**Benchtop plasma treatment gantry**

**Who and why**
- Workshops that glue, print or coat plastic, glass and metal parts need clean, active surfaces in short runs. Treatment by hand is uneven.
- We want a three-axis benchtop gantry that moves a plasma jet over the work, complete with teach pendant and plasma generator.
- We sell through dealers, who install it, train the user and change worn parts with hand tools.

**Volume and price**
- 300 a year. A mid-priced machine: cost matters, but uneven treatment costs us more.

**Work**
- Travel 300 x 300 mm in plan and 100 mm in height.
- 500 mm/s in plan, reached within 50 mm; 320 mm/s vertically.
- 11 kg of part and fixture; 2 kg payload at the tool.
- Parts 20 to 90 mm tall with their fixture, at a standoff of 5 to 15 mm.
- Returns to a taught point within 0.1 mm, also after the torch has been off.

**Place and supplies**
- Bench space 900 wide, 750 deep and 800 mm high. Plugs count. Cords and hoses may hang over the edges, but their height counts.
- The set weighs at most 55 kg.
- 230 V single phase, 1100 W in all, with up to 800 W of plasma.
- Dry air at 3 bar from an 8 mm tube, at most 120 l/min.
- Indoors, 10 to 35 °C, light dust.

**Safety**
- An emergency stop to ISO 13850 on every unit that stands by itself. Plasma goes out at once, and nothing restarts by itself.
- The tool must not sink when power fails.
- Someone leaning on the controls with 150 N does no harm.

**Our means**
- Our own machining, sheet metal, welding, painting, assembly and electrical test. Regular suppliers cover castings, mouldings, extrusions, plating, gears, circuit boards and standard motion parts.

# The design

**What the work asks of the axes**

Reaching 500 mm/s in 50 mm takes 0.5² / (2 x 0.05) = 2.5 m/s². I estimate 1.8 kg for the table, so 12.8 kg moves with the payload and needs 32 N. The cross carriage, vertical module and torch come to about 7.2 kg, or 9.2 kg with the tool payload, and need 23 N. I allow 10 N more for wipers and leads. The vertical slide with its payload weighs about 4.6 kg, or 45 N.

**1. The table moves and the bridge stands still**

A bridge that travels over a fixed table would carry two columns, the beam, a motor and the whole carriage. That is about 15 kg, high up, and it needs driving on both sides so that it does not rack. The table weighs less even when full, and one belt on its centre line drives it. The price is depth: 300 of travel plus a 144 mm plate takes 444 mm of a 490 mm bed.

**2. The generator stands beside the robot**

Building it into the base would save bench width. But the 10 kV transformer is 95 mm high with a 12 mm terminal, and there are only 107 mm between floor and deck. The live terminal would touch earthed metal. A separate case also splits the lift into about 34 kg and 10 kg.

**3. Belts in plan, a screw for height**

- A 10 mm lead screw would have to turn at 3000 rpm for 500 mm/s, where a stepper has little torque left. A 20-tooth, 3 mm pitch pulley moves 60 mm a turn and needs 500 rpm.
- The 57 x 76 motor gives 0.9 N m there. On a pitch radius of 9.55 mm that is 94 N, and I rate the axis at 60 N. With 10 N lost, the table reaches full speed in 32 mm.
- Each strand is set to 75 N. At the 120 N peak the strands carry 135 and 15 N, so the slack side stays taut. The two strands pull the shaft with 150 N, hence a 10 mm shaft.
- A belt on the vertical axis would load its motor with 45 x 9.55 = 0.43 N m all day. The 12 x 10 ball screw needs 0.07 N m. It still runs back under load, so that motor has a power-off brake.
- At 320 mm/s the screw turns at 1920 rpm. The motor's 0.18 N m gives about 100 N, against 45 N of weight.

**4. The vertical motor hangs behind its screw**

In line, motor, brake and coupling would end about 760 mm above the bench, and the torch hose has to arch about 50 mm above that. This breaks the 800 mm limit. Hung behind and joined by a short belt, the motor leaves the hood at 670 mm and the hose at about 720.

**5. Guides that locate themselves**

- The table has four blocks on two 15 mm rails, 62 mm apart along the travel and 64 across. With 108 N on a corner of the 144 x 192 plate, the worst block carries 27 + 63 + 81 = 171 N, far below the kilonewtons that such a block stands.
- If all 9.2 kg hung at the torch, 163 mm in front of the carriage's blocks, the 12 mm rails, 54 mm apart, would see 136 N a block, besides 23 N of weight. The vertical slide hangs its 45 N 70 mm in front of the screw, which its two blocks, 43 mm apart, hold with 45 x 70 / 43 = 73 N each.
- Rails lie against shoulders milled in the same set-up as their seats, so nobody has to align them by gauge.

**6. A bridge of hollow columns and an open beam**

The 25 x 100 mm columns stand free for 248 mm. At 120 N sideways the pair gives 120 x 248³ / (24 x 69,000 x 103,000) = 0.01 mm. The beam is open in front, because the carriage runs inside it and reaches out round a cover. This keeps belt and rails shielded but costs torsional stiffness.

**7. An arc that starts easily and air that is metered**

- Three 1 mm holes at 45° spin and meter the air. 0.2 l/s per mm² and bar x 2.36 mm² x 4 bar absolute x 0.8 gives 90 l/min. The 3.4 mm outlet is about four times larger, so it does not choke the flow.
- The electrode's collar stands 2 mm from the barrel. The arc strikes there, and the vortex carries it to the mouthpiece.
- Above the swirl ring, a PTFE cap and an alumina tube keep live metal over 35 mm of surface away from the barrel. Below it, on the arc's side, 20 mm of alumina bore remain.
- The nozzle comes off with a 19 mm spanner and the electrode with a 7 mm socket, from below. Dowels bring the torch back to its place.

**8. One stop chain for two boxes**

Both stop buttons lie in series in both channels of a safety relay. Either drops the generator's contactor, the plasma relay and the brake at once, and the drivers 0.3 s later, when the axes stand. A reset must follow before a start.

**Leads**

The table's motor and sensor leads stay in the base. The others climb inside the columns, and those of the vertical axis go on through a 10 x 18 mm chain behind the beam. High voltage, arc return, earth and air share one 20 mm conduit, away from the signals.

**How it is made at 300 a year**

- *Extruded 6063:* side and cross members, bed, columns, beam, covers, front panel, torch body. Nine dies serve them all: beam and vertical body share one, and so do their covers. Screw ports and cable rooms come with the section.
- *Milled 6061:* saddle, carriage, slide, plates, end blocks. Pocket corners need radii, and bearing seats are bored.
- *Laser-cut and bent sheet:* 1.2 mm steel for hood, duct and generator case, 2.66 mm steel for the generator's bench angles, 3 mm aluminium for the decks. Moulds would not pay.
- *Turned:* stainless barrel and nozzle, copper electrode and mouthpiece, brass swirl ring, PTFE cap.
- *Bought:* rails, screw, motors, belts, bearings, pendant, controller, drivers, safety relay, inverter, transformer.

**Order of assembly and service**

1. Join side and cross members; build the table axis on the bench and set it on them.
2. Fit floor with electrics, feet and front panel.
3. Push the columns onto their dowels with the beam between them, then clock the bed square to the beam.
4. Bolt the vertical body to the carriage and build its axis on it. Draw up the ball nut last, with the screw in its bearings.
5. Fit chain and torch. Wire the base from above, then fit decks, cover and fixture plate; hang the pendant.
6. Wire the generator through its side hatch; test earth, stops and air. On site, screw its two angles to the bench.

For service the table cover comes off and a deck draws out to the rear.

**Check against the brief**

- Travel 300 x 300 x 100: met. The bumpers leave 440 - 110 - 26 = 304, 420 - 90 - 26 = 304 and 271 - 94 - 72 = 105 mm.
- Speeds: met by calculation. 500 mm/s within 50 mm: met by calculation, about 32 mm with a full table, the rotor not counted.
- 11 kg and 2 kg: met for blocks and drives.
- Parts 20 to 90 mm: met. The nozzle stands 20.5 to 120.5 mm above the plate. Work under 15.5 mm would need a riser to use the smallest standoff.
- 0.1 mm return: to be tested. A microstep is 0.0094 mm, but there are no encoders. After the torch has been off, 0.02 mm of play on dowels 103 mm apart can shift the nozzle, 222 mm below, by 2 x 0.02 x 222 / 103 = 0.09 mm. That leaves the axes almost nothing, so the dowels need a closer fit.
- Bench: depth met, about 640 of 750 with plugs. Width about 730 with the pendant in its old place, to be worked out for the new one. Height 670, with the hose at about 720, to be checked over the whole travel.
- Mass: 44 kg estimated, to be weighed.
- 1100 W: 800 W of plasma, 200 W for the robot and 24 W for the generator's controls leave only 76 W for losses, or 93% efficiency overall; the supplies' losses and the robot's real draw to be worked out, then measured.
- Air: 90 l/min by calculation, to be tested.
- 10 to 35 °C and light dust: to be tested.
- Worn parts changed with hand tools: met for nozzle and electrode, for the belts still to be worked out.
- Stops and restart: the circuit provides for them; to be tested. ISO 13850: colours met with the 45 mm yellow plate under each 30 mm red head, as the bare silver and black panels would miss its yellow background. That the buttons latch and open their contacts directly, and that the circuit reaches performance level c, has yet to be shown. Tool held without power: to be tested, as the brake must hold 0.07 N m through the short belt.
- 150 N on the controls: bracket screws met at 32 MPa, as a push at one end loads each M3 with √(75² + (150 x 55 / 58)²) = 161 N, and even A2-50 stainless stands 120 MPa in shear. Panel and generator to be tested. Met at the generator's feet by calculation: its 10 kg press on the bench with only 98 N, so a 150 N push on its front would slide or tip it if it stood loose. Two angles under its front edge screw it to the bench, which costs the buyer two holes, not yet agreed with him. A push 260 mm up, at the display's end, lifts the pair with at most 150 x 260 / 377 = 103 N. The nearer angle takes 103 x 126 / 162 = 80 N and sees 80 x 22 / 17.1 = 103 MPa at its screw hole against a yield of at least 140. Missed at the pendant: a push on its lowest keys loads the 40 x 1.9 mm hanger with 150 x 118 / 24 = 740 MPa, far past yield. The rest behind the keys and its arm to the column must be of 5 mm S235 steel, which sees 150 x 118 / 167 = 106 MPa against a yield of 235. The tongue stays 1.9 mm thick, as 5 mm of tongue and 5 mm of lip would jam in the loop's 10 mm opening.
- Price: not costed.

Weak spots:
- The open beam may twist by about 0.5 mrad, or 0.1 mm at the nozzle. It repeats under the same weight, so a change of tool means teaching again.
- Seals are only covers, wipers and shields.
- A lost step shows only at the next homing. This stays open: encoders or a homing check before each part must be added.
- The vertical module passes closely over the hung pendant. This one I do not accept, as it can crush a hand at the keys: the hanger must move to the outer face of the right column, with a longer cord led under the base to the socket at the left. How much of the 170 mm of spare bench width that takes is to be worked out, and so are the gap that a hand needs beside the module and the twist that the sideways reach adds to the hanger's 106 MPa.

The model that follows still has the thin hanger in its old place. I will not release it until both thickness and place are put right.

design.py (build123d, millimetres) builds the pieces and their assembly, and ends with product, the parts list, where each made piece names the folder of its shop programs. Its other words: bodies: what moves as one, the first standing still; joins: how the copies of a body hold; joints: a tree, each at 0 in the pose drawn; loops: pins that close a linkage; couples: gears, screws, belts and cables; cables: drawn only; order: each copy with the way it comes from, and how far; show: about six seconds of the product at work; carries: the load of its use; yearly: how many are made in a year; spec: the ratings, loads, sizes and flows of such a product; drives: what moves each axis; tools: tool points with their payload. Part 1 of 5:

FILE: design.py
"""Benchtop three-axis plasma surface treatment gantry, 300 x 300 x 100, with its pendant and generator."""
import functools
import math

from build123d import *


UP, DOWN, RIGHT, LEFT, BACK, FRONT = (0, 0, 1), (0, 0, -1), (1, 0, 0), (-1, 0, 0), (0, 1, 0), (0, -1, 0)
CUT = Mode.SUBTRACT

# Stock sheet and plate
FLAG_T, SKIN_T, PANEL_T, CAP_T, CLAMP_T, DECK_T = 0.91, 1.21, 1.52, 1.9, 2.66, 3.04
BEND_R, PLATE_T, POCKET_R, SCREW_SLOT = 1.5, 10, 7, (8.5, 4.5)

# Metric threads: pitch, clearance hole, counterbore; heads to ISO 4762, ISO 7380 and ISO 10642: diameter, height, key
PITCH = {3: 0.5, 4: 0.7, 5: 0.8, 6: 1, 10: 1.5}
CLEAR = {3: 3.4, 4: 4.5, 5: 5.5, 6: 6.6}
COUNTERBORE = {3: 6.5, 4: 8, 5: 9.5}
HEADS = {"Cap": {3: (5.5, 3, 2.5), 4: (7, 4, 3), 5: (8.5, 5, 4), 6: (10, 6, 5)},
         "Button": {3: (5.7, 1.65, 2), 4: (7.6, 2.2, 2.5), 5: (9.5, 2.75, 3)},
         "Flat": {3: (6.72, 1.86, 2), 4: (8.96, 2.48, 2.5)}}
CLINCH = {3: (4.2, 6.3, 1.5), 4: (5.4, 7.9, 2)}  # self-clinching nuts: hole, body diameter, body height
DOWEL_D, DOWEL_L, DOWEL_IN, DOWEL_PRESS = 6, 16, 10, 5.99
PIN_D, PIN_L, PIN_PRESS, PIN_SLIP = 4, 12, 3.99, 4.02  # small dowels and their reamed holes
PIN_DEEP, PIN_SLOT = PIN_L / 2 + 1, 4.6  # where a pair of them is pressed into an extrusion, the second enters a slot

# Base
BASE_W, BASE_L, BASE_H, BASE_Z, BASE_Y = 444, 490, 110, 40, 10
BASE_MID, BASE_END, DECK_Z = BASE_Y + BASE_L / 2, BASE_Y + BASE_L, BASE_Z + BASE_H
SIDE_W, SIDE_WALL, FLANGE_W, FLANGE_T, LEDGE_W = 30, 3, 36, 10, 12
SIDE_SLOTS, SLOT_MOUTH, SLOT_LIP, SLOT_W, SLOT_DEEP = (15, 95), 6.2, 2.5, 12.4, 8  # T-slots for slot 6 nuts
SIDE_PORTS, SIDE_RIB = (33, 73), 10
FOOT_X, FOOT_Y, FOOT_D = 181, 233, 50
CROSS_L, CROSS_W, CROSS_H, CROSS_WEB, CROSS_Y = 380, 24, 77, 4, (60, 410)
CROSS_SCREWS, CROSS_WAYS, CROSS_WAY_D = (174, 185), (80, 135), 25
FLOOR_W, FLOOR_SCREW_X, FLOOR_SCREW_Y = 336, 162, (-180, -60, 60, 180)
DECK_IN, DECK_OUT, DECK_SCREWS = 49.5, 193.7, (-220, -80, 80, 220)
LEAD_Y, LEAD_Z, LEAD_D = 470, 93, 18  # way from the base into the columns

# Front panel: its section as (y, z) from the side members' lower front corner
NOSE_L, NOSE_WALL = 440, 2.5
NOSE = [(0, 110), (-19, 110), (-60, 69), (-60, 52), (-47, 39), (-47, 0), (0, 0)]
NOSE_PORTS, NOSE_PORT_D = [(-17, 105), (-55, 62), (-42, 4.5)], 7
BRACKET_W, BRACKET_T, BRACKET_H, BRACKET_SCREW = 26, 10, 74, 29
BUTTON_X, BUTTON_PITCH, BUTTON_HOLE, STOP_HOLE = 28, 47.5, 19.5, 16.5
STOP_PLATE = (45, 1)  # yellow background of a stop button: diameter, thickness
ROCKER_X, SOCKET_X, SWITCH_Z, ROCKER_CUT = 157, -161, 20, (28.5, 22)
DSUB_CUT, DSUB_SCREWS, PANEL_CUT_R = (20, 11.5), 25, 1.7  # DE-9 panel cut-out
PLUG_GRIP = 0.04  # a plug's contacts spring apart by this much

# Columns
COLUMN_T, COLUMN_W, COLUMN_H, COLUMN_Y = 25, 100, 454, 446
COLUMN_IN, COLUMN_OUT, COLUMN_ROOMS = 5, 3, [(-40, -26), (-16, 4), (14, 42)]
COLUMN_BOLT, PLUG_D, COLUMN_CAP_SCREW, COLUMN_GROOVE = 33, 12, 45.5, 41
COLUMN_PINS, FLAG_RELIEF = tuple(zip((-45, 46), SIDE_PORTS)), (12, 3.5)  # dowels into the side member's ribs
COLUMN_FRONT, COLUMN_TOP = COLUMN_Y - COLUMN_W / 2, BASE_Z + COLUMN_H

# Axis modules, each in its own frame: x along the travel, y across, z up from the back of the section
WEB, PAD, GROOVE_W, SEAT_STOCK, END_PIN = 6, 8, 28, 1.5, (35.5, 4)  # the stock is left standing beside each rail as its datum shoulder
MODULE_W, MODULE_H, MODULE_WALL, PORT_Y, PORT_Z, PORT_D = 96, 53, 4, 43.5, (4.2, 34), 7
SEAT_HALF = PORT_Y - PORT_D / 2 - 0.5
COVER_W, COVER_FLAT, COVER_Z, COVER_H, COVER_WALL, COVER_SCREW = 80, 56, 63, 6, 2, 19.5
WING_Z, EAR_IN, EAR_OUT, EAR_Z, EAR_SCREW = (54, 61), 42, 55, 73, 48.5
# Miniature profile rails: width, height, waist, hole pitch, assembled height, gap, block width, length, steel length, holes along, across, depth
RAILS = {12: (12, 8, 10, 25, 13, 3, 27, 34.7, 21.7, 15, 20, 3.5), 15: (15, 10, 12.6, 40, 16, 4, 32, 42.1, 26.7, 20, 25, 4)}
RAIL_SINK = 4.5
MOTOR_S, MOTOR_HOLES, MOTOR_PILOT, SHAFT_L, MOTOR_FLANGE = 56.4, 47.14, 38.1, 25, 5  # NEMA 23
MOTOR_L, SHAFT_D, Z_MOTOR_L, Z_SHAFT_D = 76, 10, 56, 8  # the 10 shaft bears the 150 N of its belt
BRAKE_D, BRAKE_L, MOTOR_SOCKET = 50, 32, (6, 16, 39)  # socket: height, width, depth behind the flange
# HTD 3M belts on 20-tooth pulleys: 60 mm a turn, 0.0094 mm a microstep at 6400 a turn; X and Y have steel cords and are set to 75 N a strand
BELT_PITCH, TEETH, BELT_W, Z_BELT_W, BELT_Z = 3, 20, 15, 9, 22
PITCH_R = BELT_PITCH * TEETH / (2 * math.pi)
LAND_R, BACK_R, TOOTH_H = PITCH_R - 0.38, PITCH_R + 0.8, 1.15
PULLEY_FLANGE_D, PULLEY_FLANGE_T, PULLEY_HUB_D, PULLEY_HUB_L, PULLEY_PLAY = 23, 1.2, 16, 7, 1.3
IDLER_L = BELT_W + PULLEY_PLAY + 2 * PULLEY_FLANGE_T
IDLER_Z = BELT_Z - IDLER_L / 2
IDLER_BEARING = (5, 11, 5, 6.9)  # 685: bore, outside, width, inner ring
IDLER_SPACER, IDLER_BOSS, SENSOR_WAY_D = (5.1, 9, IDLER_L - 2 * IDLER_BEARING[2]), 8, 5.5
TENSIONER_W, TENSIONER_T, TENSIONER_X, TENSIONER_SLOT, TENSIONER_LUG = 25, 4.5, (-21, 6), (-13.5, 8.25), (5.5, 8, 32)
X_JACK_Z, Y_JACK_Z, JACK_SINK = 17, 28, 4.2  # the Y jack screw lies above the deck, behind the front end plate
ANCHOR_L, ANCHOR_Z, ANCHOR_BACK, ANCHOR_SCREW, CLAMP_SCREW = 30, (7, 37), -6, (10, 1), (4, 11)
# A flag cuts its sensor's beam at the end of travel and runs on through the fork; the bumper is met 2 further on, and has 5 to give on X and 10 on Y
CHANNEL_W, BRIDGE_Z, STOP_TOP, BUMPER_Z, BUMPER_D, BUMPER_H = 28, 44, 45, 34, 15, 13
FLAG_W, FLAG_DROP, FLAG_HOLES, FLAG_SCREW_Y, FLAG_BACK = 9.5, 4.7, (4, 12), 5.5, 16.5
SENSOR_HOLES, SENSOR_IN, SENSOR_SEAT, NOTCH_W, NOTCH_DEEP, NOTCH_R = 19, 3.5, 25.5, 32, 17, 3.5
NOTCH_H = STOP_TOP + 2 * NOTCH_R - SENSOR_SEAT

# Y axis
TRAVEL, Y_NOW = 300, 4
BED_Z = BASE_Z + FLANGE_T + CROSS_H
BED_W, BED_WALL, BED_SCREW, BED_TOP = 144, (50, 58), 65, DECK_Z - DECK_T - BED_Z
Y_RAIL_L, Y_RAIL_Y, Y_BLOCK_X, Y_IDLER, Y_MOTOR = 430, 32, 31, -191, 199
Y_END_T, Y_END_W, Y_END_SCREW, Y_LEAD, Y_SEAT_HALF = 25, 98, 44, (216.5, 44), Y_RAIL_Y + RAILS[15][0] / 2
Y_COVER_W, Y_COVER_H, Y_COVER_SKIRT, Y_COVER_PORT, Y_PLATE_SCREW = 115, 27, 21, (53.7, 23.3), (43, 8)
SADDLE_L, SADDLE_MID, SADDLE_EAR, SADDLE_WING, TABLE_Z = 110, 49.5, (59, 72), 4, 52.5
TABLE_W, TABLE_L, TABLE_R, TABLE_SCREW, GRID, GRID_COUNT = 192, 144, 4, (43, 65.5), 39, (4, 5)

# X axis
BEAM_Z, BEAM_BACK, X_NOW = 446, COLUMN_FRONT + COVER_Z, -81
X_RAIL_L, X_RAIL_Y, X_BLOCK_X, X_IDLER, X_MOTOR = 410, 27, 27.5, -186, 186
X_END_T, X_END_W, X_END_SCREW, X_BUMPER_Y, X_LEAD, X_EARTH = 12, 65, 26, 25, (206.5, 38), (175, 38)
X_SEAT_HALF = X_RAIL_Y + RAILS[12][0] / 2
CARRIAGE_L, CARRIAGE_W, CARRIAGE_SCREW, CARRIAGE_DOWEL, X_COVER_SCREW = 90, 79.4, 30, 19, 242
CARRIAGE_POCKET, CARRIAGE_WAIST, CARRIAGE_FOOT, CARRIAGE_GRIP = (30, 64), 67, 5, 17
DUCT_X, DUCT_DEEP, MOTOR_COVER_DEEP, DUCT_LOW, DUCT_LIP, DUCT_SCREW_Y = (-221.5, 148), 44, 82, -31, -47, -40
DUCT_SCREWS, MOTOR_COVER_SCREWS, DUCT_WAY = (-190, -40, 115), (163, 205), (-205, 484)
X_LEADS, Z_LEADS, GROMMET_D = (483, 14), (434, 18), 24  # height and diameter of the ways out of the columns

# Cable chain 10 x 18 inside
LINK_PITCH, LINK_H, LINK_W, CHAIN_X, CHAIN_Y = 18, 15, 26, -160, 488
CHAIN_TURNS = [0] * 15 + [25, 35, 35, 35, 30, 0, 1, 1, 2, 2, 3, 4, 5]  # degrees at each pin
CHAIN_STILL, CHAIN_END_HOLES = 12, (13, 22)  # the first links never leave the duct

# Z axis
Z_TRAVEL, Z_BODY_L, Z_BODY_Z, Z_SLIDE_X = 100, 271, 356, 40
Z_BACK, Z_TOP = BEAM_BACK - EAR_Z, Z_BODY_Z + Z_BODY_L
Z_RAIL_L, Z_RAIL_X, Z_BLOCKS, Z_LEAD, Z_EARTH = 220, -15, (-26, 17), (112, 36), (100, -35)
SCREW_D, SCREW_LEAD, SCREW_Z, NUT_D, NUT_L, NUT_FLANGE, NUT_PCD = 12, 10, 41, 24, 30, (40, 30, 10), 32
NUT_SEAT = NUT_D + 0.4  # the ball nut lines itself up with the screw before its flange is drawn up
TOP_BEARING, FOOT_BEARING = (8, 19, 6, 11.5), (6, 19, 6, 10.2)  # 719/8 and 626: bore, outside, width, inner ring
FOOT_FLOAT = 0.5  # the foot bearing slides this far either way in its seat
SLIDE_L, SLIDE_Y, SLIDE_ROWS, Z_STOP, Z_POSTS = 94, (-36, 26.5), 33.5, (-29, 36), (13, 33)
Z_FLAG_OUT, Z_FLAG_Z, Z_FLAG_SCREW_Z, Z_SENSOR_Y = 10, (14, 32.5), 28, 27
FOOT_PLATE_T, HEAD_T, HEAD_BACK, Z_BELT_C, Z_MOTOR_SUNK, Z_PULLEY_UP = 8, 14, 120, 81, 8, 21
RETAINER_D, RETAINER_HOLE, RETAINER_SCREW, HEAD_SCREW_Z = 36, 16.5, 9.5, 9  # the lock nut turns inside the retainer's hole
RETAINER_RECESS = (RETAINER_D + 1, 0.3)  # the outer rings stand proud of it, so the retainer clamps them
MOTOR_SEAT, PILOT_SLOT = (MOTOR_S + 2, MOTOR_S + 6), (MOTOR_PILOT + 4.2, MOTOR_PILOT + 0.2)
HOOD_Y, HOOD_H, HOOD_LEG, HOOD_STEP, HOOD_SCREWS, HOOD_PLAY = (-31.2, 128), 43, 97, 43, (-11, 89), 0.3
Z_PLATE_W, Z_PLATE_H, Z_PLATE_R, Z_PLATE_SPARE = 115, 190, 4, (29, (-52.5, -110))

# Torch, about its own axis with z = 0 under the blue body
TORCH_W, TORCH_DEEP, TORCH_H, TORCH_WALL, TORCH_OUT, TORCH_DROP = 40, 48, 123, 2, 28, 83.5
TORCH_SPINE, TORCH_LUGS, TORCH_SIDE_SCREWS, TORCH_BACK_SCREWS = 10, (12, 8), (8, 103), (25, 85)
TORCH_PLAY = (0.2, 0.4)  # of the frame in the body's channel, at each side and at the front
VENT_Y, VENT_SIZE, VENT_Z, VENT_PITCH, VENT_ROWS = (-4.5, 10), (10, 3.4), 23, 6.3, 14
BARREL_D, BARREL_L, NECK_D, NECK_END, ARC_BORE = 40, 64, 22, 106, 14
BARREL_THREAD, CAP_THREAD, NOZZLE_THREAD, GLAND_THREAD = (30, 1.5), (24, 1.5), (18, 1), (20, 1.5)
NOZZLE_L, NOZZLE_TIP_D, NOZZLE_SPIGOT, NOZZLE_FLATS, JET_L, JET_D, JET_BORE = 21, 7, 8, 19, 11, 5, 3.4
INSULATOR_D, INSULATOR_L, INSULATOR_BORES, SWIRL_Z = 22, 62, (17, 15), -42
# The swirl holes (2.4 mm2) meter the air, 90 l/min at 3 bar, and the jet (9.1 mm2) leaves the arc chamber at 1.2 bar absolute
SWIRL_T, SWIRL_HOLES, SWIRL_R, SWIRL_HOLE_D, SWIRL_SLANT = 4, 3, 5, 1, 45
STEM_D, STEM_NECK_D, STEM_FLATS, STEM_THREAD, STEM_LAND, STEM_SHOULDER, STEM_TOP = 12, 8, 10, (8, 1), (16.5, 23.5), 34.5, 46.5
CAP_D, CAP_TOP, CAP_FLATS, CAP_SEAT, SEAL_Z, SLEEVE_Z = 28, 34, (24, 6), 1.6, 20, (23, 75)
LEAD_IN_L, LEAD_IN_ANGLE = 1.5, 20  # for the stem's O-ring, to ISO 3601-2
ELECTRODE_L, ELECTRODE_D, COLLAR_D, COLLAR_Z, ELECTRODE_FLATS = 36, 8, 10, (-21, -24), 7
TORCH_EARTHS, TORCH_CLIP, CLIP_POST, TORCH_PINS = (5.5, 80), (12, 108.5), 10, (16, 100)

# Pendant, in its own frame: origin at the top of its face, y up the face, z out of it
PENDANT_L, PENDANT_T, PENDANT_WIDE, PENDANT_NARROW = 198, 28, 104, 80
HANGER_X = -BASE_W / 2 - COLUMN_T / 2
PENDANT_LEAN, PENDANT_AT = 31, (HANGER_X, 366, 348)
LOOP_W, LOOP_H, LOOP_D = 50, 13, 6
HANGER_W, HANGER_T, HANGER_SCREWS, HANGER_LIP, HANGER_REST, REST_W, UNHOOK = 40, CAP_T, (305, 325), (5, 8), (50, 178), 60, 17

# Generator, in its own frame: origin under the middle of its front
GEN_W, GEN_L, GEN_H, GEN_KNEE, GEN_KNEE_R, GEN_LEAN, GEN_BROW_R = 182, 400, 276, 165, 60, 32, 6
GEN_AT, GEN_TURN, GEN_FLANGE, GEN_SCREW_X = (-361, 54, 10), 4, 18, 81
GEN_FEET, GEN_BACK_SCREWS = (30, 365), (50, 240)
GEN_ANGLE_W, GEN_ANGLE_IN, GEN_ANGLE_OUT = 20, (10, 18), (12, 22)  # width; screw and end under the case; bench screw and end in front of it
GEN_FLOOR_SCREWS = (*GEN_FEET, GEN_ANGLE_IN[0])
GEN_DIAL, KNOB_SET, GEN_MAINS, GEN_ENABLE, GEN_AIR, GEN_METER = (0, 115), 234, (-61, 73), (-61, 31), (0, 31), (61, 73)
GEN_DISPLAY_UP, GEN_DISPLAY_CUT, GEN_METER_CUT, GEN_STOP_Y = 80, (84, 30), (27, 27), 100
DISPLAY_HIGH, DISPLAY_SCREWS, METER_HIGH, METER_WINDOW, METER_KEYS, GLASS_T, GLASS_SUNK = 9, ((-37, 10), (37, -10)), 5, ((-6, 10), 25), (8, -10), 1, 1.5
GEN_HANDLE_Y, GEN_HANDLE_CUT, GEN_HANDLE_SCREWS = 197, (92, 64), (56, 35)
GEN_VENTS, GEN_VENT_PITCH, GEN_VENT_D, GEN_VENT_R, GEN_VENT_ROWS = ((80, 185), (294, 91)), 12, 6, 48, 7
GEN_CONTACTOR, CONTACTOR_HOLES, GEN_CASE_EARTH, GEN_CAP, GEN_CAP_HOLE = (208, 243), 28, (230, 141), (215, 200), 36
HATCH_Y, HATCH_Z, HATCH_LAP, HATCH_EARTH = (10, 362), (12, 266), 14, (330, 150)
GEN_INVERTER_Y, GEN_TRANSFORMER_Y, GEN_VALVE = 165, 305, (45, 58)
GEN_FAN, GEN_INLET, GEN_GLAND, GEN_AIR_IN, GEN_SOCKET, GEN_EARTH = (0, 205), (-50, 60), (40, 130), (55, 45), (-45, 130), (-15, 30)

# Electrics on the floor and the rear panel, as (x, y) and (x, z)
SUPPLY_AT, SUPPLY_HOLES = (95, 277), (25, 75)
DRIVER_X, DRIVER_Y, DRIVER_HOLES = -90, (197, 277, 357), 56
CONTROLLER_AT, CONTROLLER_HOLES = (-78, 115), (69, 29)
BOARD_AT, BOARD_L, BOARD_W, BOARD_T, BOARD_HOLES, BOARD_UP = (80, 119), 140, 84, 1.6, (65, 37), 10
BOARD_PLUGS = {"supply": (40, 33), "drive relay": (25, 33), "Y driver": (10, 33), "X driver": (-8, 33), "Z driver": (-26, 33), "controller": (-46, 33),
               "signals": (-54, -16), "safety relay": (8, -16), "plasma": (42, -16), "stop": (50, -33), "reset": (37, -33), "fan": (26, -33), "brake": (15, -33),
               "X home": (-4, -33), "Y home": (-19, -33), "Z home": (-34, -33)}
RELAY_AT, RELAY_SIZE, RELAY_HOLES = (3, 335), (45, 110, 50), 45
FILTER_AT, FILTER_HOLES, EARTH_AT, NOSE_EARTH = (75, 455), 32, (135, 445), (142, -20)
REAR_INLET, REAR_FAN, REAR_SOCKET, REAR_EARTH, INLET_CUT = (125, 100), (-105, 92), (-50, 92), (160, 64), (27.5, 32)
FANS = {60: 50, 80: 71.5}  # frame, hole pitch


# ---------------------------------------------------------------- modelling helpers
def frame(origin, z_dir, x_dir=None):
    return Plane(origin, x_dir=x_dir or ((0, 1, 0) if abs(z_dir[0]) > 0.9 else (1, 0, 0)), z_dir=z_dir).location


def mid(size):
    return -size / 2, size / 2


def both(*values):
    return [side * value for value in values for side in (-1, 1)]


def grid(xs, ys, zs):
    """All points with these coordinates; each is a number or a list."""
    xs, ys, zs = ([v] if isinstance(v, (int, float)) else v for v in (xs, ys, zs))
    return [(x, y, z) for x in xs for y in ys for z in zs]


def block(x, y, z, mode=Mode.ADD):
    """A block between these limits."""
    with Locations((min(x), min(y), min(z))):
        Box(abs(x[1] - x[0]), abs(y[1] - y[0]), abs(z[1] - z[0]), align=Align.MIN, mode=mode)


def outline(plane, corners):
    """A sketch through corners (a, b) or (a, b, radius)."""
    with BuildSketch() as sketch:
        with BuildLine():
            Polyline(*[c[:2] for c in corners], close=True)
        make_face()
        for a, b, *radius in corners:
            if radius and radius[0]:
                fillet(sketch.vertices().sort_by_distance((a, b, 0))[0], radius[0])
    return plane * sketch.sketch


def prism(plane, corners, amount, mode=Mode.ADD):
    extrude(outline(plane, corners), amount=amount, dir=plane.z_dir, mode=mode)


def rounded(a, b, radius):
    """The corners of a rectangle between these limits."""
    return [(a[0], b[0], radius), (a[1], b[0], radius), (a[1], b[1], radius), (a[0], b[1], radius)]


def mirrored(half):
    """The corners of a section that is symmetric about a = 0."""
    return half + [(-c[0], *c[1:]) for c in half[::-1]]


def bent(path, thickness):
    """The section of a bent sheet that lies to the left of a path; a corner may give its own inner radius."""
    near, far = [], []
    for k, (a, b, *radius) in enumerate(path):
        ways = [(Vector(*q[:2]) - Vector(*p[:2])).normalized() for p, q in zip(path[max(k - 1, 0):k + 1], path[max(k, 1):k + 2])]
        shift = Vector(0, 0, 1).cross(ways[0] + ways[-1]) * (thickness / (1 + ways[0].dot(ways[-1])))
        inner = radius[0] if radius else BEND_R
        radii = (0, 0) if k in (0, len(path) - 1) else (inner + thickness, inner) if ways[0].cross(ways[-1]).Z > 0 else (inner, inner + thickness)
        near.append((a, b, radii[0]))
        far.append((a + shift.X, b + shift.Y, radii[1]))
    return near + far[::-1]


def turned(profile, mode=Mode.ADD):
    """A body of revolution about z through (diameter, z) or (diameter, z, radius)."""
    revolve(outline(Plane.XZ, [(d / 2, *rest) for d, *rest in profile]), Axis.Z, mode=mode)


def rounds(points, way, d, depth, mode=Mode.ADD):
    """Cylinders that stand on the points."""
    with Locations(*[frame(p, way) for p in points]):
        Cylinder(d / 2, depth, align=(Align.CENTER, Align.CENTER, Align.MIN), mode=mode)


def hexagon_corners(across_flats):
    corner = across_flats / math.sqrt(3)
    return [(corner * math.cos(k * math.pi / 3), corner * math.sin(k * math.pi / 3)) for k in range(6)]


def hexagon(across_flats, z, mode=Mode.ADD):
    prism(Plane.XY.offset(z[0]), hexagon_corners(across_flats), z[1] - z[0], mode)


def spanner_flats(across, z, pairs=1):
    """Flats milled on a turned piece: one pair, or three for a hexagon."""
    with Locations((0, 0, min(z))), PolarLocations(across / 2, 2 * pairs, 90):
        Box(across, across, abs(z[1] - z[0]), align=(Align.MIN, Align.CENTER, Align.MIN), mode=CUT)


def holes(points, way, d, depth, counterbore=None, countersink=None, point=False):
    """Holes into a face that looks toward way; counterbore is (diameter, depth)."""
    top = (Align.CENTER, Align.CENTER, Align.MAX)
    with Locations(*[frame(p, way) for p in points]):
        Cylinder(d / 2, depth, align=top, mode=CUT)
        if counterbore:
            Cylinder(counterbore[0] / 2, counterbore[1], align=top, mode=CUT)
        if countersink:
            Cone(d / 2, countersink / 2, (countersink - d) / 2, align=top, mode=CUT)
        if point:
            with Locations((0, 0, -depth)):
                Cone(0, d / 2, 0.3 * d, align=top, mode=CUT)


def tapped(points, way, size, depth):
    """Blind tapped holes, drilled three pitches deeper than the thread."""
    holes(points, way, size - PITCH[size], depth + 3 * PITCH[size], counterbore=(size, depth), point=True)


def reamed(points, way, d):
    """Blind holes for half of a small dowel."""
    holes(points, way, d, PIN_DEEP, countersink=d + 0.6, point=True)


def slots(points, way, length, width, depth, angle=0):
    """Round-ended slots of this overall length."""
    with BuildSketch(*[Plane(frame(p, way)) for p in points]) as sketch:
        SlotOverall(length, width, rotation=angle)
    extrude(sketch.sketch, amount=depth, dir=-Vector(way), mode=CUT)


def dowel_slot(point, way, angle=0, depth=PIN_DEEP):
    """Takes the second small dowel of a pair closely across, and with play toward the first."""
    slots([point], way, PIN_SLOT, PIN_SLIP, depth, angle)
    chamfer(edges(Select.LAST).group_by(Axis(point, way))[-1], 0.3)


def window(point, way, size, depth, radius=1):
    prism(Plane(frame(point, way)), rounded(mid(size[0]), mid(size[1]), radius), -depth, CUT)


def along_x(x):
    return Plane.YZ.offset(x)


def along_y(y):
    """Sketches in (x, z) that are extruded toward -y."""
    return Plane.XZ.offset(-y)


def vent_field(pitch, radius):
    steps = range(-int(radius // pitch), int(radius // pitch) + 1)
    return [(a * pitch, b * pitch) for a in steps for b in steps if math.hypot(a, b) * pitch <= radius]


def rail_holes(size, length, x=0):
    pitch = RAILS[size][3]
    count = int((length - 10) // pitch) + 1
    return [x + (k - (count - 1) / 2) * pitch for k in range(count)]


def block_holes(size, xs, ys, z):
    along, across = RAILS[size][9:11]
    return [(x + a, y + b, z) for x in xs for y in ys for a in mid(along) for b in mid(across)]


def motor_holes(x, y, z):
    return grid([x + a for a in mid(MOTOR_HOLES)], [y + b for b in mid(MOTOR_HOLES)], z)


def chain_pins(turns):
    """(x, z, heading) of each pin of the cable chain, from its fixed end."""
    x, z, heading, pins = CHAIN_X, COLUMN_TOP + LINK_H / 2, 0, []
    for turn in turns:
        heading += turn
        pins.append((x, z, heading))
        x, z = x + LINK_PITCH * math.cos(math.radians(heading)), z + LINK_PITCH * math.sin(math.radians(heading))
    return pins + [(x, z, 180)]


# ---------------------------------------------------------------- frames of the sub-assemblies
Y_AXIS = frame((0, BASE_MID, BED_Z), UP, BACK)
X_AXIS = frame((0, BEAM_BACK, BEAM_Z), FRONT, RIGHT)
Z_AXIS = frame((X_NOW, Z_BACK, Z_BODY_Z + Z_BODY_L / 2), FRONT, UP)
TABLE, CARRIAGE, SLIDE = Y_AXIS * Pos(Y_NOW, 0, 0), X_AXIS * Pos(X_NOW, 0, 0), Z_AXIS * Pos(Z_SLIDE_X, 0, 0)
Z_HEAD = Pos(X_NOW, Z_BACK - SCREW_Z, Z_TOP)
Z_FOOT = Pos(X_NOW, Z_BACK - SCREW_Z, Z_BODY_Z)
TORCH = Pos(X_NOW, Z_BACK - EAR_Z - PLATE_T - TORCH_OUT, SLIDE.position.Z - TORCH_DROP)
PANEL = Pos(0, BASE_Y, BASE_Z)
SLOPE = frame((0, (NOSE[1][0] + NOSE[2][0]) / 2, (NOSE[1][1] + NOSE[2][1]) / 2), (0, -1, 1))
FLOOR = Pos(0, 0, BASE_Z)
PENDANT = Pos(*PENDANT_AT) * Rot(90 - PENDANT_LEAN, 0, 0)
GENERATOR = Pos(*GEN_AT) * Rot(0, 0, GEN_TURN)
GEN_SLOPE = Pos(0, 0, GEN_KNEE) * Rot(90 - GEN_LEAN, 0, 0) * Pos(0, GEN_DISPLAY_UP, 0)
CHAIN = chain_pins(CHAIN_TURNS)
CHAIN_SHELF = Pos(CHAIN[-1][0], Z_HEAD.position.Y + HOOD_Y[1], CHAIN[-1][1] + LINK_H / 2)

# Hole patterns that two pieces share
CROSS_HOLE_Y = CROSS_WEB / 2
SIDE_PORT_X = BASE_W / 2 - SIDE_W / 2
BRACKET_Z = sum(SIDE_PORTS) / 2
CORNER_HOLES = NOSE_PORTS + [(-BRACKET_T / 2, BRACKET_Z + z) for z in both(BRACKET_SCREW)]
BUTTONS = [BUTTON_X + k * BUTTON_PITCH for k in (0, 1, 3)]
STOP_X = BUTTON_X + 2 * BUTTON_PITCH
DECK_SCREW_Y = sum(BED_WALL) / 2
Y_SEAT, X_SEAT, Z_SEAT = PAD + RAILS[15][4], PAD + RAILS[12][4], WEB + RAILS[15][4]
X_BLOCK_HOLES = block_holes(12, both(X_BLOCK_X), both(X_RAIL_Y), 0)
X_INNER, X_OUTER = ([(x, y) for x, y, _ in X_BLOCK_HOLES if (abs(y) > X_RAIL_Y) == outer] for outer in (False, True))
Z_MOUNT_X = BEAM_Z - Z_AXIS.position.Z
Z_DOWELS = [(Z_MOUNT_X + side * EAR_SCREW, -side * CARRIAGE_DOWEL) for side in (-1, 1)]
END_PORTS = grid(both(PORT_Y), [SCREW_Z - z for z in PORT_Z], 0)
NUT_HOLES = grid(both(NUT_PCD / math.sqrt(8)), both(NUT_PCD / math.sqrt(8)), 0)
PLATE_PINS = grid(both(END_PIN[0]), SCREW_Z - END_PIN[1], 0)
SLIDE_PINS = [(side * SLIDE_ROWS / 2, side * EAR_SCREW) for side in (-1, 1)]
FLAG_OUT = BASE_W / 2 - X_END_T + SENSOR_IN - TRAVEL / 2 - CARRIAGE_L / 2
Z_SENSOR_X = Z_SLIDE_X + SLIDE_L / 2 + Z_FLAG_OUT
HOOD_HALF = MODULE_W / 2 + HOOD_PLAY + SKIN_T
SHELF_L, SHELF_DEEP, SHELF_UP = (-30, -6), 31, 18
SHELF_HOLES = [(-x, 0, SHELF_UP - 6) for x in CHAIN_END_HOLES]
HOOD_WAY_Z = CHAIN[-1][1] - Z_TOP
TORCH_IN = TORCH_W / 2 - TORCH_WALL
TORCH_FRAME_HALF, TORCH_FRAME_FRONT = TORCH_IN - TORCH_PLAY[0], TORCH_OUT - TORCH_DEEP + TORCH_WALL + TORCH_PLAY[1]
TORCH_SPINE_Y = TORCH_OUT - TORCH_SPINE / 2


def fan_holes(size, x, y, z):
    return grid([x + a for a in mid(FANS[size])], y, [z + b for b in mid(FANS[size])])


FLOOR_HOLES = {  # what is screwed to the floor from below
    "supply": grid([SUPPLY_AT[0] + x for x in both(SUPPLY_HOLES[0])], [SUPPLY_AT[1] + y for y in both(SUPPLY_HOLES[1])], -PANEL_T),
    "controller": grid([CONTROLLER_AT[0] + x for x in both(CONTROLLER_HOLES[0])], [CONTROLLER_AT[1] + y for y in both(CONTROLLER_HOLES[1])], -PANEL_T),
    "safety relay": grid(RELAY_AT[0], [RELAY_AT[1] + y for y in both(RELAY_HOLES)], -PANEL_T),
}
FLOOR_NUTS = grid([DRIVER_X + x for x in both(DRIVER_HOLES)], DRIVER_Y, 0) + grid([FILTER_AT[0] + x for x in both(FILTER_HOLES)], FILTER_AT[1], 0)
FLOOR_EARTHS = grid((EARTH_AT[0], -EARTH_AT[0]), EARTH_AT[1], 0)
BOARD_POSTS = grid([BOARD_AT[0] + x for x in both(BOARD_HOLES[0])], [BOARD_AT[1] + y for y in both(BOARD_HOLES[1])], -PANEL_T)
GEN_FLOOR_HOLES = (grid(both(40), [GEN_INVERTER_Y + y for y in both(60)], 0) + grid(both(40), [GEN_TRANSFORMER_Y + y for y in both(30)], 0)
                   + grid([GEN_VALVE[0] + x for x in both(9)], GEN_VALVE[1], 0))
GEN_HANDLE_HOLES = grid(both(GEN_HANDLE_SCREWS[0]), [GEN_HANDLE_Y + y for y in both(GEN_HANDLE_SCREWS[1])], GEN_H)


# ---------------------------------------------------------------- base
def side_member_bar():
    """The extruded section; x = 0 is the outer face of the right-hand member."""
    with BuildPart() as bar:
        start, ledge = along_y(BASE_L / 2), BASE_H - DECK_T
        prism(start, [(0, 0, 1), (0, BASE_H, 1.5), (2 - SIDE_W, BASE_H, 0.5), (2 - SIDE_W, ledge), (2 - SIDE_W - LEDGE_W, ledge, 0.5), (2 - SIDE_W - LEDGE_W, ledge - SIDE_WALL, 0.5),
                      (-SIDE_W, ledge - SIDE_WALL, 1), (-SIDE_W, FLANGE_T, 1), (-SIDE_W - FLANGE_W, FLANGE_T, 1), (-SIDE_W - FLANGE_W, 0, 1)], BASE_L)
        for z in SIDE_SLOTS:  # T-slots for the columns
            block((-SLOT_LIP, 0), mid(BASE_L), (z - SLOT_MOUTH / 2, z + SLOT_MOUTH / 2), CUT)
            prism(start, rounded((-SLOT_DEEP, -SLOT_LIP), (z - SLOT_W / 2, z + SLOT_W / 2), 0.5), BASE_L, CUT)
        block((-SIDE_W / 2 - SLOT_MOUTH / 2, -SIDE_W / 2 + SLOT_MOUTH / 2), mid(BASE_L), (BASE_H - 2, BASE_H), CUT)  # T-slot for fixtures
        prism(start, rounded((-SIDE_W / 2 - 5.5, -SIDE_W / 2 + 5.5), (BASE_H - 6, BASE_H - 2), 0.5), BASE_L, CUT)
        low, high = SIDE_PORTS
        for outer, z in ((SLOT_DEEP, (SIDE_WALL, low - SIDE_RIB / 2)), (0, (low + SIDE_RIB / 2, high - SIDE_RIB / 2)), (SLOT_DEEP, (high + SIDE_RIB / 2, BASE_H - 9))):
            prism(start, rounded((SIDE_WALL - SIDE_W, -outer - SIDE_WALL), z, 2), BASE_L, CUT)
    return bar.part


@functools.cache
def make_right_side_member():
    with BuildPart() as member:
        add(side_member_bar())
        for y, way in ((-BASE_L / 2, FRONT), (BASE_L / 2, BACK)):
            tapped(grid(-SIDE_W / 2, y, SIDE_PORTS), way, 5, 12)
        holes(grid(FOOT_X - BASE_W / 2, both(FOOT_Y), 0), DOWN, 10, FLANGE_T)
        holes(grid([x - BASE_W / 2 for x in CROSS_SCREWS], [y + CROSS_HOLE_Y - BASE_MID for y in CROSS_Y], 0), DOWN, CLEAR[5], FLANGE_T)
        holes(grid(FLOOR_SCREW_X - BASE_W / 2, FLOOR_SCREW_Y, 0), DOWN, 4, FLANGE_T)
        holes([(0, LEAD_Y - BASE_MID, LEAD_Z - BASE_Z)], RIGHT, LEAD_D, SIDE_W)
        reamed([(0, COLUMN_Y - BASE_MID + y, z) for y, z in COLUMN_PINS], RIGHT, PIN_PRESS)
    return member.part


def make_left_side_member():
    right = make_right_side_member()
    with BuildPart() as member:
        add(right)
        mirror(about=Plane.YZ, mode=Mode.REPLACE)
    return member.part


def cross_member_bar():
    with BuildPart() as bar:
        front, back, web = -CROSS_W / 2, CROSS_W / 2, CROSS_WEB - CROSS_W / 2
        prism(along_x(-CROSS_L / 2), [(front, 0, 1), (back, 0, 1), (back, FLANGE_T, 1), (web, FLANGE_T, 3), (web, CROSS_H - FLANGE_T, 3),
                                      (back, CROSS_H - FLANGE_T, 1), (back, CROSS_H, 1), (front, CROSS_H, 1)], CROSS_L)
    return bar.part


def make_cross_member():
    with BuildPart() as member:
        add(cross_member_bar())
        holes(grid(both(*CROSS_SCREWS), CROSS_HOLE_Y, 0), DOWN, 5, FLANGE_T)
        holes(grid(both(BED_SCREW), CROSS_HOLE_Y, CROSS_H), UP, 5, FLANGE_T)
        holes(grid(both(*CROSS_WAYS), -CROSS_W / 2, CROSS_H / 2), FRONT, CROSS_WAY_D, CROSS_WEB)
    return member.part


def make_floor():
    """Its corners are notched to pass the feet."""
    with BuildPart() as floor:
        inner, front, back = FOOT_X - FOOT_D / 2 - 1, BASE_MID - FOOT_Y + FOOT_D / 2 + 1, BASE_MID + FOOT_Y - FOOT_D / 2 - 1
        prism(Plane.XY, mirrored([(inner, BASE_Y, 3), (inner, front, 3), (FLOOR_W / 2, front, 3), (FLOOR_W / 2, back, 3), (inner, back, 3), (inner, BASE_END, 3)]), -PANEL_T)
        holes(grid(both(FLOOR_SCREW_X), [BASE_MID + y for y in FLOOR_SCREW_Y], 0), UP, CLEAR[4], PANEL_T)
        holes(FLOOR_HOLES["supply"] + FLOOR_HOLES["safety relay"], DOWN, CLEAR[4], PANEL_T)
        holes(FLOOR_HOLES["controller"], DOWN, CLEAR[3], PANEL_T)
        holes(FLOOR_NUTS + FLOOR_EARTHS, UP, CLINCH[4][0], PANEL_T)
        holes(BOARD_POSTS, DOWN, CLINCH[3][0], PANEL_T)
        slots(grid([12 * k for k in range(-9, 10)], BASE_Y + 22, 0), UP, 24, 4, PANEL_T, 90)  # air inlet
    return floor.part


def make_deck():
    with BuildPart() as deck:
        block((0, DECK_OUT - DECK_IN), mid(BASE_L), (-DECK_T, 0))
        holes(grid(DECK_SCREW_Y - DECK_IN, DECK_SCREWS, 0), UP, CLEAR[3], DECK_T, countersink=HEADS["Flat"][3][0])
    return deck.part


def make_rear_panel():
    """It stops under the decks, which draw out over it to open the electrics."""
    with BuildPart() as panel:
        edge, low = DECK_OUT + 0.5, BASE_H - DECK_T - 0.5
        prism(along_y(PANEL_T), mirrored([(BASE_W / 2, 0, 2), (BASE_W / 2, BASE_H, 2), (edge, BASE_H, 1), (edge, low, 1)]), PANEL_T)
        holes(grid(both(SIDE_PORT_X), 0, SIDE_PORTS), FRONT, CLEAR[5], PANEL_T)
        window((REAR_INLET[0], 0, REAR_INLET[1] - BASE_Z), FRONT, INLET_CUT, PANEL_T)
        holes([(REAR_SOCKET[0], 0, REAR_SOCKET[1] - BASE_Z)], FRONT, STOP_HOLE, PANEL_T)
        holes([(REAR_EARTH[0], 0, REAR_EARTH[1] - BASE_Z)], FRONT, CLINCH[4][0], PANEL_T)
        x, z = REAR_FAN[0], REAR_FAN[1] - BASE_Z
        holes(fan_holes(60, x, 0, z), FRONT, CLEAR[4], PANEL_T)
        holes([(x + a, 0, z + b) for a, b in vent_field(8, 26)], FRONT, 6, PANEL_T)
    return panel.part


def front_panel_bar():
    with BuildPart() as bar:
        prism(along_x(-NOSE_L / 2), bent([(*corner, 1) for corner in NOSE], NOSE_WALL), NOSE_L)
        rounds([(-NOSE_L / 2, y, z) for y, z in NOSE_PORTS], RIGHT, NOSE_PORT_D, NOSE_L)  # screw ports
    return bar.part


def make_front_panel():
    with BuildPart() as panel:
        add(front_panel_bar())
        for x, way in ((-NOSE_L / 2, LEFT), (NOSE_L / 2, RIGHT)):
            tapped([(x, y, z) for y, z in NOSE_PORTS], way, 3, 8)
        holes([(SLOPE * Pos(x, 0, 0)).position for x in BUTTONS], (0, -1, 1), BUTTON_HOLE, NOSE_WALL + 1)
        holes([(SLOPE * Pos(STOP_X, 0, 0)).position], (0, -1, 1), STOP_HOLE, NOSE_WALL + 1)
        holes([(*NOSE_EARTH, 0)], DOWN, CLEAR[4], NOSE_WALL)  # earth stud
        face = NOSE[5][0]
        window((ROCKER_X, face, SWITCH_Z), FRONT, ROCKER_CUT, NOSE_WALL, PANEL_CUT_R)
        window((SOCKET_X, face, SWITCH_Z), FRONT, DSUB_CUT, NOSE_WALL, PANEL_CUT_R)
        holes(grid([SOCKET_X + x for x in mid(DSUB_SCREWS)], face, SWITCH_Z), FRONT, 3.1, NOSE_WALL)
    return panel.part


def make_corner_cap():
    with BuildPart() as cap:
        prism(along_x(-CAP_T / 2), [(*corner, 0.5 if corner[0] == 0 else 2) for corner in NOSE], CAP_T)
        holes([(CAP_T / 2, y, z) for y, z in CORNER_HOLES], RIGHT, CLEAR[3], CAP_T)
    return cap.part


def make_panel_bracket():
    with BuildPart() as bracket:
        prism(along_y(0), rounded(mid(BRACKET_W), mid(BRACKET_H), 2), BRACKET_T)
        holes(grid(0, -BRACKET_T, [z - BRACKET_Z for z in SIDE_PORTS]), FRONT, CLEAR[5], BRACKET_T, counterbore=(COUNTERBORE[5], 5.5))
        tapped(grid(BRACKET_W / 2, -BRACKET_T / 2, both(BRACKET_SCREW)), RIGHT, 3, 8)
    return bracket.part


# ---------------------------------------------------------------- parts that the two belt axes share
def belt_drive_holes(motor, idler):
    """Motor seat and tensioner holes in the web of a module."""
    holes([(motor, 0, PAD)], UP, MOTOR_PILOT + 0.1, PAD)
    holes(motor_holes(motor, 0, PAD), UP, 4, PAD)
    holes(grid(idler + TENSIONER_SLOT[0], both(TENSIONER_SLOT[1]), WEB), UP, 4, WEB)


def make_tensioner():
    """The low heads of its two screws pass under the idler's flange through the whole length of the slots."""
    with BuildPart() as tensioner:
        top, (lug_l, lug_w, lug_top) = WEB + TENSIONER_T, TENSIONER_LUG
        prism(Plane.XY.offset(WEB), rounded(TENSIONER_X, mid(TENSIONER_W), 1), TENSIONER_T)
        block((TENSIONER_X[0], TENSIONER_X[0] + lug_l), mid(lug_w), (top, lug_top))
        rounds([(0, 0, top)], UP, IDLER_BOSS, IDLER_Z - top)  # bears on the inner ring only
        holes([(0, 0, IDLER_Z)], UP, 5, IDLER_Z - WEB)
        slots(grid(TENSIONER_SLOT[0], both(TENSIONER_SLOT[1]), top), UP, *SCREW_SLOT, TENSIONER_T)
        holes(grid(TENSIONER_X[0], 0, (X_JACK_Z, Y_JACK_Z)), LEFT, 4, lug_l)
    return tensioner.part


AXLE_D, AXLE_L, AXLE_THREAD_L, AXLE_HEAD, AXLE_HEAD_D, AXLE_FLATS = IDLER_BEARING[0] - 0.01, IDLER_L + 6.3, 7.5, 3, 8, 7
AXLE = [(4, -AXLE_L), (AXLE_D, 0.5 - AXLE_L), (AXLE_D, 0), (AXLE_HEAD_D, 0), (AXLE_HEAD_D, AXLE_HEAD - 0.5), (AXLE_FLATS, AXLE_HEAD)]


def make_idler_axle():
    """Slides through the inner rings and their spacer, and screws them down on the tensioner's boss."""
    with BuildPart() as axle:
        turned([(0, -AXLE_L), *AXLE, (0, AXLE_HEAD)])
        spanner_flats(AXLE_FLATS, (0, AXLE_HEAD), 3)
    return axle.part


def make_idler_spacer():
    """As long as the land between the outer rings, so that the axle's force passes the balls by."""
    return make_ring(*IDLER_SPACER)


ANCHOR_GROOVES, ANCHOR_GROOVE = [BELT_PITCH * k for k in range(-4, 5)], (17.4, 2.1, 1.3)  # length, width, depth


def make_belt_anchor():
    with BuildPart() as anchor:
        block(mid(ANCHOR_L), (ANCHOR_BACK, LAND_R), ANCHOR_Z)
        slots(grid(ANCHOR_GROOVES, LAND_R, BELT_Z), BACK, *ANCHOR_GROOVE, 90)  # take the HTD 3M teeth
        for x in both(ANCHOR_L / 2):
            block((x - ANCHOR_GROOVE[1] / 2, x + ANCHOR_GROOVE[1] / 2), (LAND_R - ANCHOR_GROOVE[2], LAND_R), ANCHOR_Z, CUT)
        tapped(grid(both(CLAMP_SCREW[0]), LAND_R, [BELT_Z + z for z in both(CLAMP_SCREW[1])]), BACK, 3, 8)
        tapped(grid(both(ANCHOR_SCREW[0]), ANCHOR_SCREW[1], ANCHOR_Z[1]), UP, 4, 9)
    return anchor.part


def make_belt_clamp():
    with BuildPart() as clamp:
        prism(Plane.XY, rounded(mid(ANCHOR_L), mid(ANCHOR_Z[1] - ANCHOR_Z[0] - 0.4), 2), CLAMP_T)
        holes(grid(both(CLAMP_SCREW[0]), both(CLAMP_SCREW[1]), CLAMP_T), UP, CLEAR[3], CLAMP_T, countersink=HEADS["Flat"][3][0])
    return clamp.part


def make_flag():
    """An angle whose short leg is the blade; x = 0 is the end of the slide that carries it."""
    with BuildPart() as blade:
        prism(along_x(-FLAG_BACK), bent([(FLAG_W, 0), (-FLAG_T / 2, 0, 1), (-FLAG_T / 2, -FLAG_DROP)], FLAG_T), FLAG_BACK + FLAG_OUT)
        holes(grid([-x for x in FLAG_HOLES], FLAG_SCREW_Y, 0), UP, CLEAR[3], FLAG_T)
    return blade.part


def make_z_flag():
    with BuildPart() as blade:
        prism(along_y(FLAG_T), rounded((-FLAG_BACK, Z_FLAG_OUT), Z_FLAG_Z, 1), FLAG_T)
        holes(grid([-x for x in FLAG_HOLES], FLAG_T, Z_FLAG_SCREW_Z), BACK, CLEAR[3], FLAG_T)
    return blade.part


def end_block(thickness, width, foot, screw_y, bumper_y, jack_z):
    """Closes a module: x = 0 is its inner face, with the bumper; the home sensor stands in its notch, and the jack screw passes through."""
    block((0, thickness), mid(width), (foot, STOP_TOP))
    prism(along_x(0), rounded(mid(NOTCH_W), (SENSOR_SEAT, SENSOR_SEAT + NOTCH_H), NOTCH_R), NOTCH_DEEP, CUT)
    tapped(grid(thickness / 2, both(screw_y), foot), DOWN, 4, 12)
    holes([(thickness, 0, jack_z)], RIGHT, CLEAR[4], thickness, counterbore=(COUNTERBORE[4], JACK_SINK))
    tapped([(0, bumper_y, BUMPER_Z)], LEFT, 4, 7)
    tapped(grid(SENSOR_IN, mid(SENSOR_HOLES), SENSOR_SEAT), UP, 3, 7)


def belt_channel(length):
    """Room for belt, pulleys and anchor under a carriage, and the anchor's screws."""
    block(mid(length), mid(CHANNEL_W), (0, ANCHOR_Z[1]), CUT)
    holes(grid(both(ANCHOR_SCREW[0]), ANCHOR_SCREW[1], BRIDGE_Z), UP, CLEAR[4], BRIDGE_Z - ANCHOR_Z[1], counterbore=(COUNTERBORE[4], 4))


# ---------------------------------------------------------------- Y axis
def y_bed_bar():
    with BuildPart() as bar:
        prism(along_x(-BASE_L / 2), mirrored([(BED_W / 2, 0, 1), (BED_W / 2, PAD, 1), (BED_WALL[1], PAD, 1), (BED_WALL[1], BED_TOP, 0.5), (BED_WALL[0], BED_TOP, 0.5),
                                              (BED_WALL[0], PAD + SEAT_STOCK), (GROOVE_W / 2, PAD + SEAT_STOCK), (GROOVE_W / 2, WEB)]), BASE_L)
    return bar.part

def make_y_bed():
    with BuildPart() as bed:
        add(y_bed_bar())
        block(mid(BASE_L), mid(2 * Y_SEAT_HALF), (PAD, PAD + SEAT_STOCK), CUT)
        belt_drive_holes(Y_MOTOR, Y_IDLER)
        holes(grid(rail_holes(15, Y_RAIL_L), both(Y_RAIL_Y), PAD), UP, 3, PAD)
        holes(grid(both(BASE_L / 2 - Y_END_T / 2), both(Y_END_SCREW), 0), DOWN, CLEAR[4], PAD + SEAT_STOCK)
        holes(grid([y + CROSS_HOLE_Y - BASE_MID for y in CROSS_Y], both(BED_SCREW), PAD), UP, CLEAR[5], PAD)
        holes([(*Y_LEAD, 0)], DOWN, SENSOR_WAY_D, PAD + SEAT_STOCK)
        tapped(grid(DECK_SCREWS, both(DECK_SCREW_Y), BED_TOP), UP, 3, 8)
    return bed.part


def make_y_end_block():
    with BuildPart() as end:
        end_block(Y_END_T, Y_END_W, PAD + SEAT_STOCK, Y_END_SCREW, -Y_RAIL_Y, Y_JACK_Z)
        tapped(grid(Y_END_T, both(Y_PLATE_SCREW[0]), DECK_Z - BED_Z + Y_PLATE_SCREW[1]), RIGHT, 4, 9)
    return end.part


def y_cover_bar():
    with BuildPart() as bar:
        half, low = Y_COVER_W / 2, Y_COVER_H - Y_COVER_SKIRT
        prism(along_x(-BASE_L / 2), mirrored([(half, Y_COVER_H, 1), (half, low, 0.5), (half - COVER_WALL, low, 0.5), (half - COVER_WALL, Y_COVER_H - COVER_WALL)]), BASE_L)
        rounds(grid(-BASE_L / 2, both(Y_COVER_PORT[0]), Y_COVER_PORT[1]), RIGHT, 6, BASE_L)  # screw ports
    return bar.part


def make_y_cover():
    with BuildPart() as cover:
        add(y_cover_bar())
        for x, way in ((-BASE_L / 2, LEFT), (BASE_L / 2, RIGHT)):
            tapped(grid(x, both(Y_COVER_PORT[0]), Y_COVER_PORT[1]), way, 3, 8)
    return cover.part


def make_y_end_plate():
    with BuildPart() as plate:
        prism(along_x(0), rounded(mid(Y_COVER_W), (0, Y_COVER_H), 1), CAP_T)
        holes(grid(CAP_T, both(Y_COVER_PORT[0]), Y_COVER_PORT[1]), RIGHT, CLEAR[3], CAP_T)
        holes(grid(CAP_T, both(Y_PLATE_SCREW[0]), Y_PLATE_SCREW[1]), RIGHT, CLEAR[4], CAP_T)
    return plate.part


SADDLE_GRIP = 12.5


def make_saddle():
    """Its wings pass under the cover's skirts, and its ears carry the fixture plate."""
    with BuildPart() as saddle:
        prism(along_x(-SADDLE_L / 2), mirrored([(SADDLE_EAR[1], Y_SEAT), (SADDLE_EAR[1], TABLE_Z), (SADDLE_EAR[0], TABLE_Z), (SADDLE_EAR[0], Y_SEAT + SADDLE_WING),
                                                (SADDLE_MID, Y_SEAT + SADDLE_WING), (SADDLE_MID, BRIDGE_Z)]), SADDLE_L)
        belt_channel(SADDLE_L)
        holes(block_holes(15, both(Y_BLOCK_X), both(Y_RAIL_Y), BRIDGE_Z), UP, CLEAR[3], BRIDGE_Z - Y_SEAT, counterbore=(COUNTERBORE[3], BRIDGE_Z - Y_SEAT - SADDLE_GRIP))
        holes(grid([SADDLE_L / 2 - x for x in FLAG_HOLES], FLAG_SCREW_Y, BRIDGE_Z), UP, 3, BRIDGE_Z - ANCHOR_Z[1])
        tapped(grid(both(TABLE_SCREW[0]), both(TABLE_SCREW[1]), TABLE_Z), UP, 5, 13)
        holes(grid(0, both(TABLE_SCREW[1]), TABLE_Z), UP, DOWEL_PRESS, TABLE_Z - Y_SEAT, countersink=DOWEL_D + 0.6)
    return saddle.part


PLATE_SINK = 5.2


def make_fixture_plate():
    with BuildPart() as plate:
        prism(Plane.XY, rounded(mid(TABLE_L), mid(TABLE_W), TABLE_R), PLATE_T)
        with Locations((0, 0, PLATE_T)), GridLocations(GRID, GRID, *GRID_COUNT):
            Hole(4 / 2)  # M4 for fixtures
        holes(grid(both(TABLE_SCREW[0]), both(TABLE_SCREW[1]), PLATE_T), UP, CLEAR[5], PLATE_T, counterbore=(COUNTERBORE[5], PLATE_SINK))
        holes(grid(0, both(TABLE_SCREW[1]), 0), DOWN, DOWEL_D + 0.1, DOWEL_L - DOWEL_IN + 0.5, countersink=DOWEL_D + 0.7, point=True)
    return plate.part


# ---------------------------------------------------------------- bridge and X axis
def column_bar():
    """The extruded section; x = 0 is the inner face of the right-hand column."""
    with BuildPart() as bar:
        prism(Plane.XY, rounded((0, COLUMN_T), mid(COLUMN_W), 1), COLUMN_H)
        for y in COLUMN_ROOMS:
            prism(Plane.XY, rounded((COLUMN_IN, COLUMN_T - COLUMN_OUT), y, 1.5), COLUMN_H, CUT)
        for y in both(COLUMN_GROOVE):
            block((0, 1), (y - 1, y + 1), (0, COLUMN_H), CUT)
    return bar.part


COLUMN_BASE_PINS = [(0, y, z) for y, z in COLUMN_PINS]
COLUMN_BEAM_PINS = grid(0, BEAM_BACK - END_PIN[1] - COLUMN_Y, [BEAM_Z - BASE_Z + y for y in both(END_PIN[0])])


def drilled_column(leads):
    with BuildPart() as column:
        add(column_bar())
        holes(grid(COLUMN_T, both(COLUMN_BOLT), SIDE_SLOTS), RIGHT, CLEAR[6], COLUMN_T, counterbore=(PLUG_D, COLUMN_OUT + 2))
        holes(grid(COLUMN_T, [BEAM_BACK - z - COLUMN_Y for z in PORT_Z], [BEAM_Z - BASE_Z + y for y in both(PORT_Y)]), RIGHT, CLEAR[4], COLUMN_T)
        for z, d in ((LEAD_Z, LEAD_D), leads):
            holes([(0, LEAD_Y - COLUMN_Y, z - BASE_Z)], LEFT, d, COLUMN_IN + 2)
        tapped(grid(X_COVER_SCREW - BASE_W / 2, -COLUMN_W / 2, [BEAM_Z - BASE_Z + y for y in both(COVER_SCREW)]), FRONT, 3, 6.8)
        tapped(grid(COLUMN_T / 2, both(COLUMN_CAP_SCREW), COLUMN_H), UP, 3, 8)
        for (first, second), angle in ((COLUMN_BASE_PINS, 0), (COLUMN_BEAM_PINS, 90)):
            reamed([first], LEFT, PIN_SLIP)
            dowel_slot(second, LEFT, angle)
    return column.part


def make_right_column():
    drilled = drilled_column(X_LEADS)
    with BuildPart() as column:
        add(drilled)
        holes([(0, BEAM_BACK - ANCHOR_Z[1] + FLAG_DROP / 2 - COLUMN_Y, BEAM_Z - BASE_Z + (FLAG_W - FLAG_T / 2) / 2)], LEFT, *FLAG_RELIEF, point=True)  # room for the flag in an overrun
    return column.part


def make_left_column():
    right = drilled_column(Z_LEADS)
    with BuildPart() as column:
        add(right)
        mirror(about=Plane.YZ, mode=Mode.REPLACE)
        tapped(grid(HANGER_X + BASE_W / 2, -COLUMN_W / 2, [z - BASE_Z for z in HANGER_SCREWS]), FRONT, 3, 7)
        holes([(-COLUMN_T, BEAM_BACK - X_JACK_Z - COLUMN_Y, BEAM_Z - BASE_Z)], LEFT, CLEAR[4], COLUMN_T)  # for the key that tightens the X belt
    return column.part


def make_column_cap():
    with BuildPart() as cap:
        prism(Plane.XY, rounded(mid(COLUMN_T), mid(COLUMN_W), 1), PANEL_T)
        holes(grid(0, both(COLUMN_CAP_SCREW), PANEL_T), UP, CLEAR[3], PANEL_T)
    return cap.part


def module_bar(length):
    """The section that beam and Z body share; the rail seats are extruded with stock."""
    with BuildPart() as bar:
        half, inside, rib = MODULE_W / 2, MODULE_W / 2 - MODULE_WALL, PORT_Y - PORT_D / 2
        prism(along_x(-length / 2), mirrored([(half, 0, 1), (half, MODULE_H / 2 - 1), (half - 0.8, MODULE_H / 2), (half, MODULE_H / 2 + 1), (half, MODULE_H, 1), (inside, MODULE_H, 1),
                                              (inside, PORT_Z[1] + PORT_D / 2 + 2), (rib, PORT_Z[1] + PORT_D / 2, 1), (rib, PORT_Z[1] - PORT_D / 2, 1), (inside, PORT_Z[1] - PORT_D / 2 - 2),
                                              (inside, PAD + SEAT_STOCK), (GROOVE_W / 2, PAD + SEAT_STOCK), (GROOVE_W / 2, WEB + SEAT_STOCK)]), length)
    return bar.part


def module_body(length, seat_half, groove):
    """The section with its seats milled and its ends faced, tapped and reamed."""
    add(module_bar(length))
    block(mid(length), mid(2 * seat_half), (PAD, PAD + SEAT_STOCK), CUT)
    block(mid(length), groove, (WEB, PAD), CUT)
    for x, way in ((-length / 2, LEFT), (length / 2, RIGHT)):
        tapped(grid(x, both(PORT_Y), PORT_Z), way, 4, 12)
        reamed(grid(x, both(END_PIN[0]), END_PIN[1]), way, PIN_PRESS)
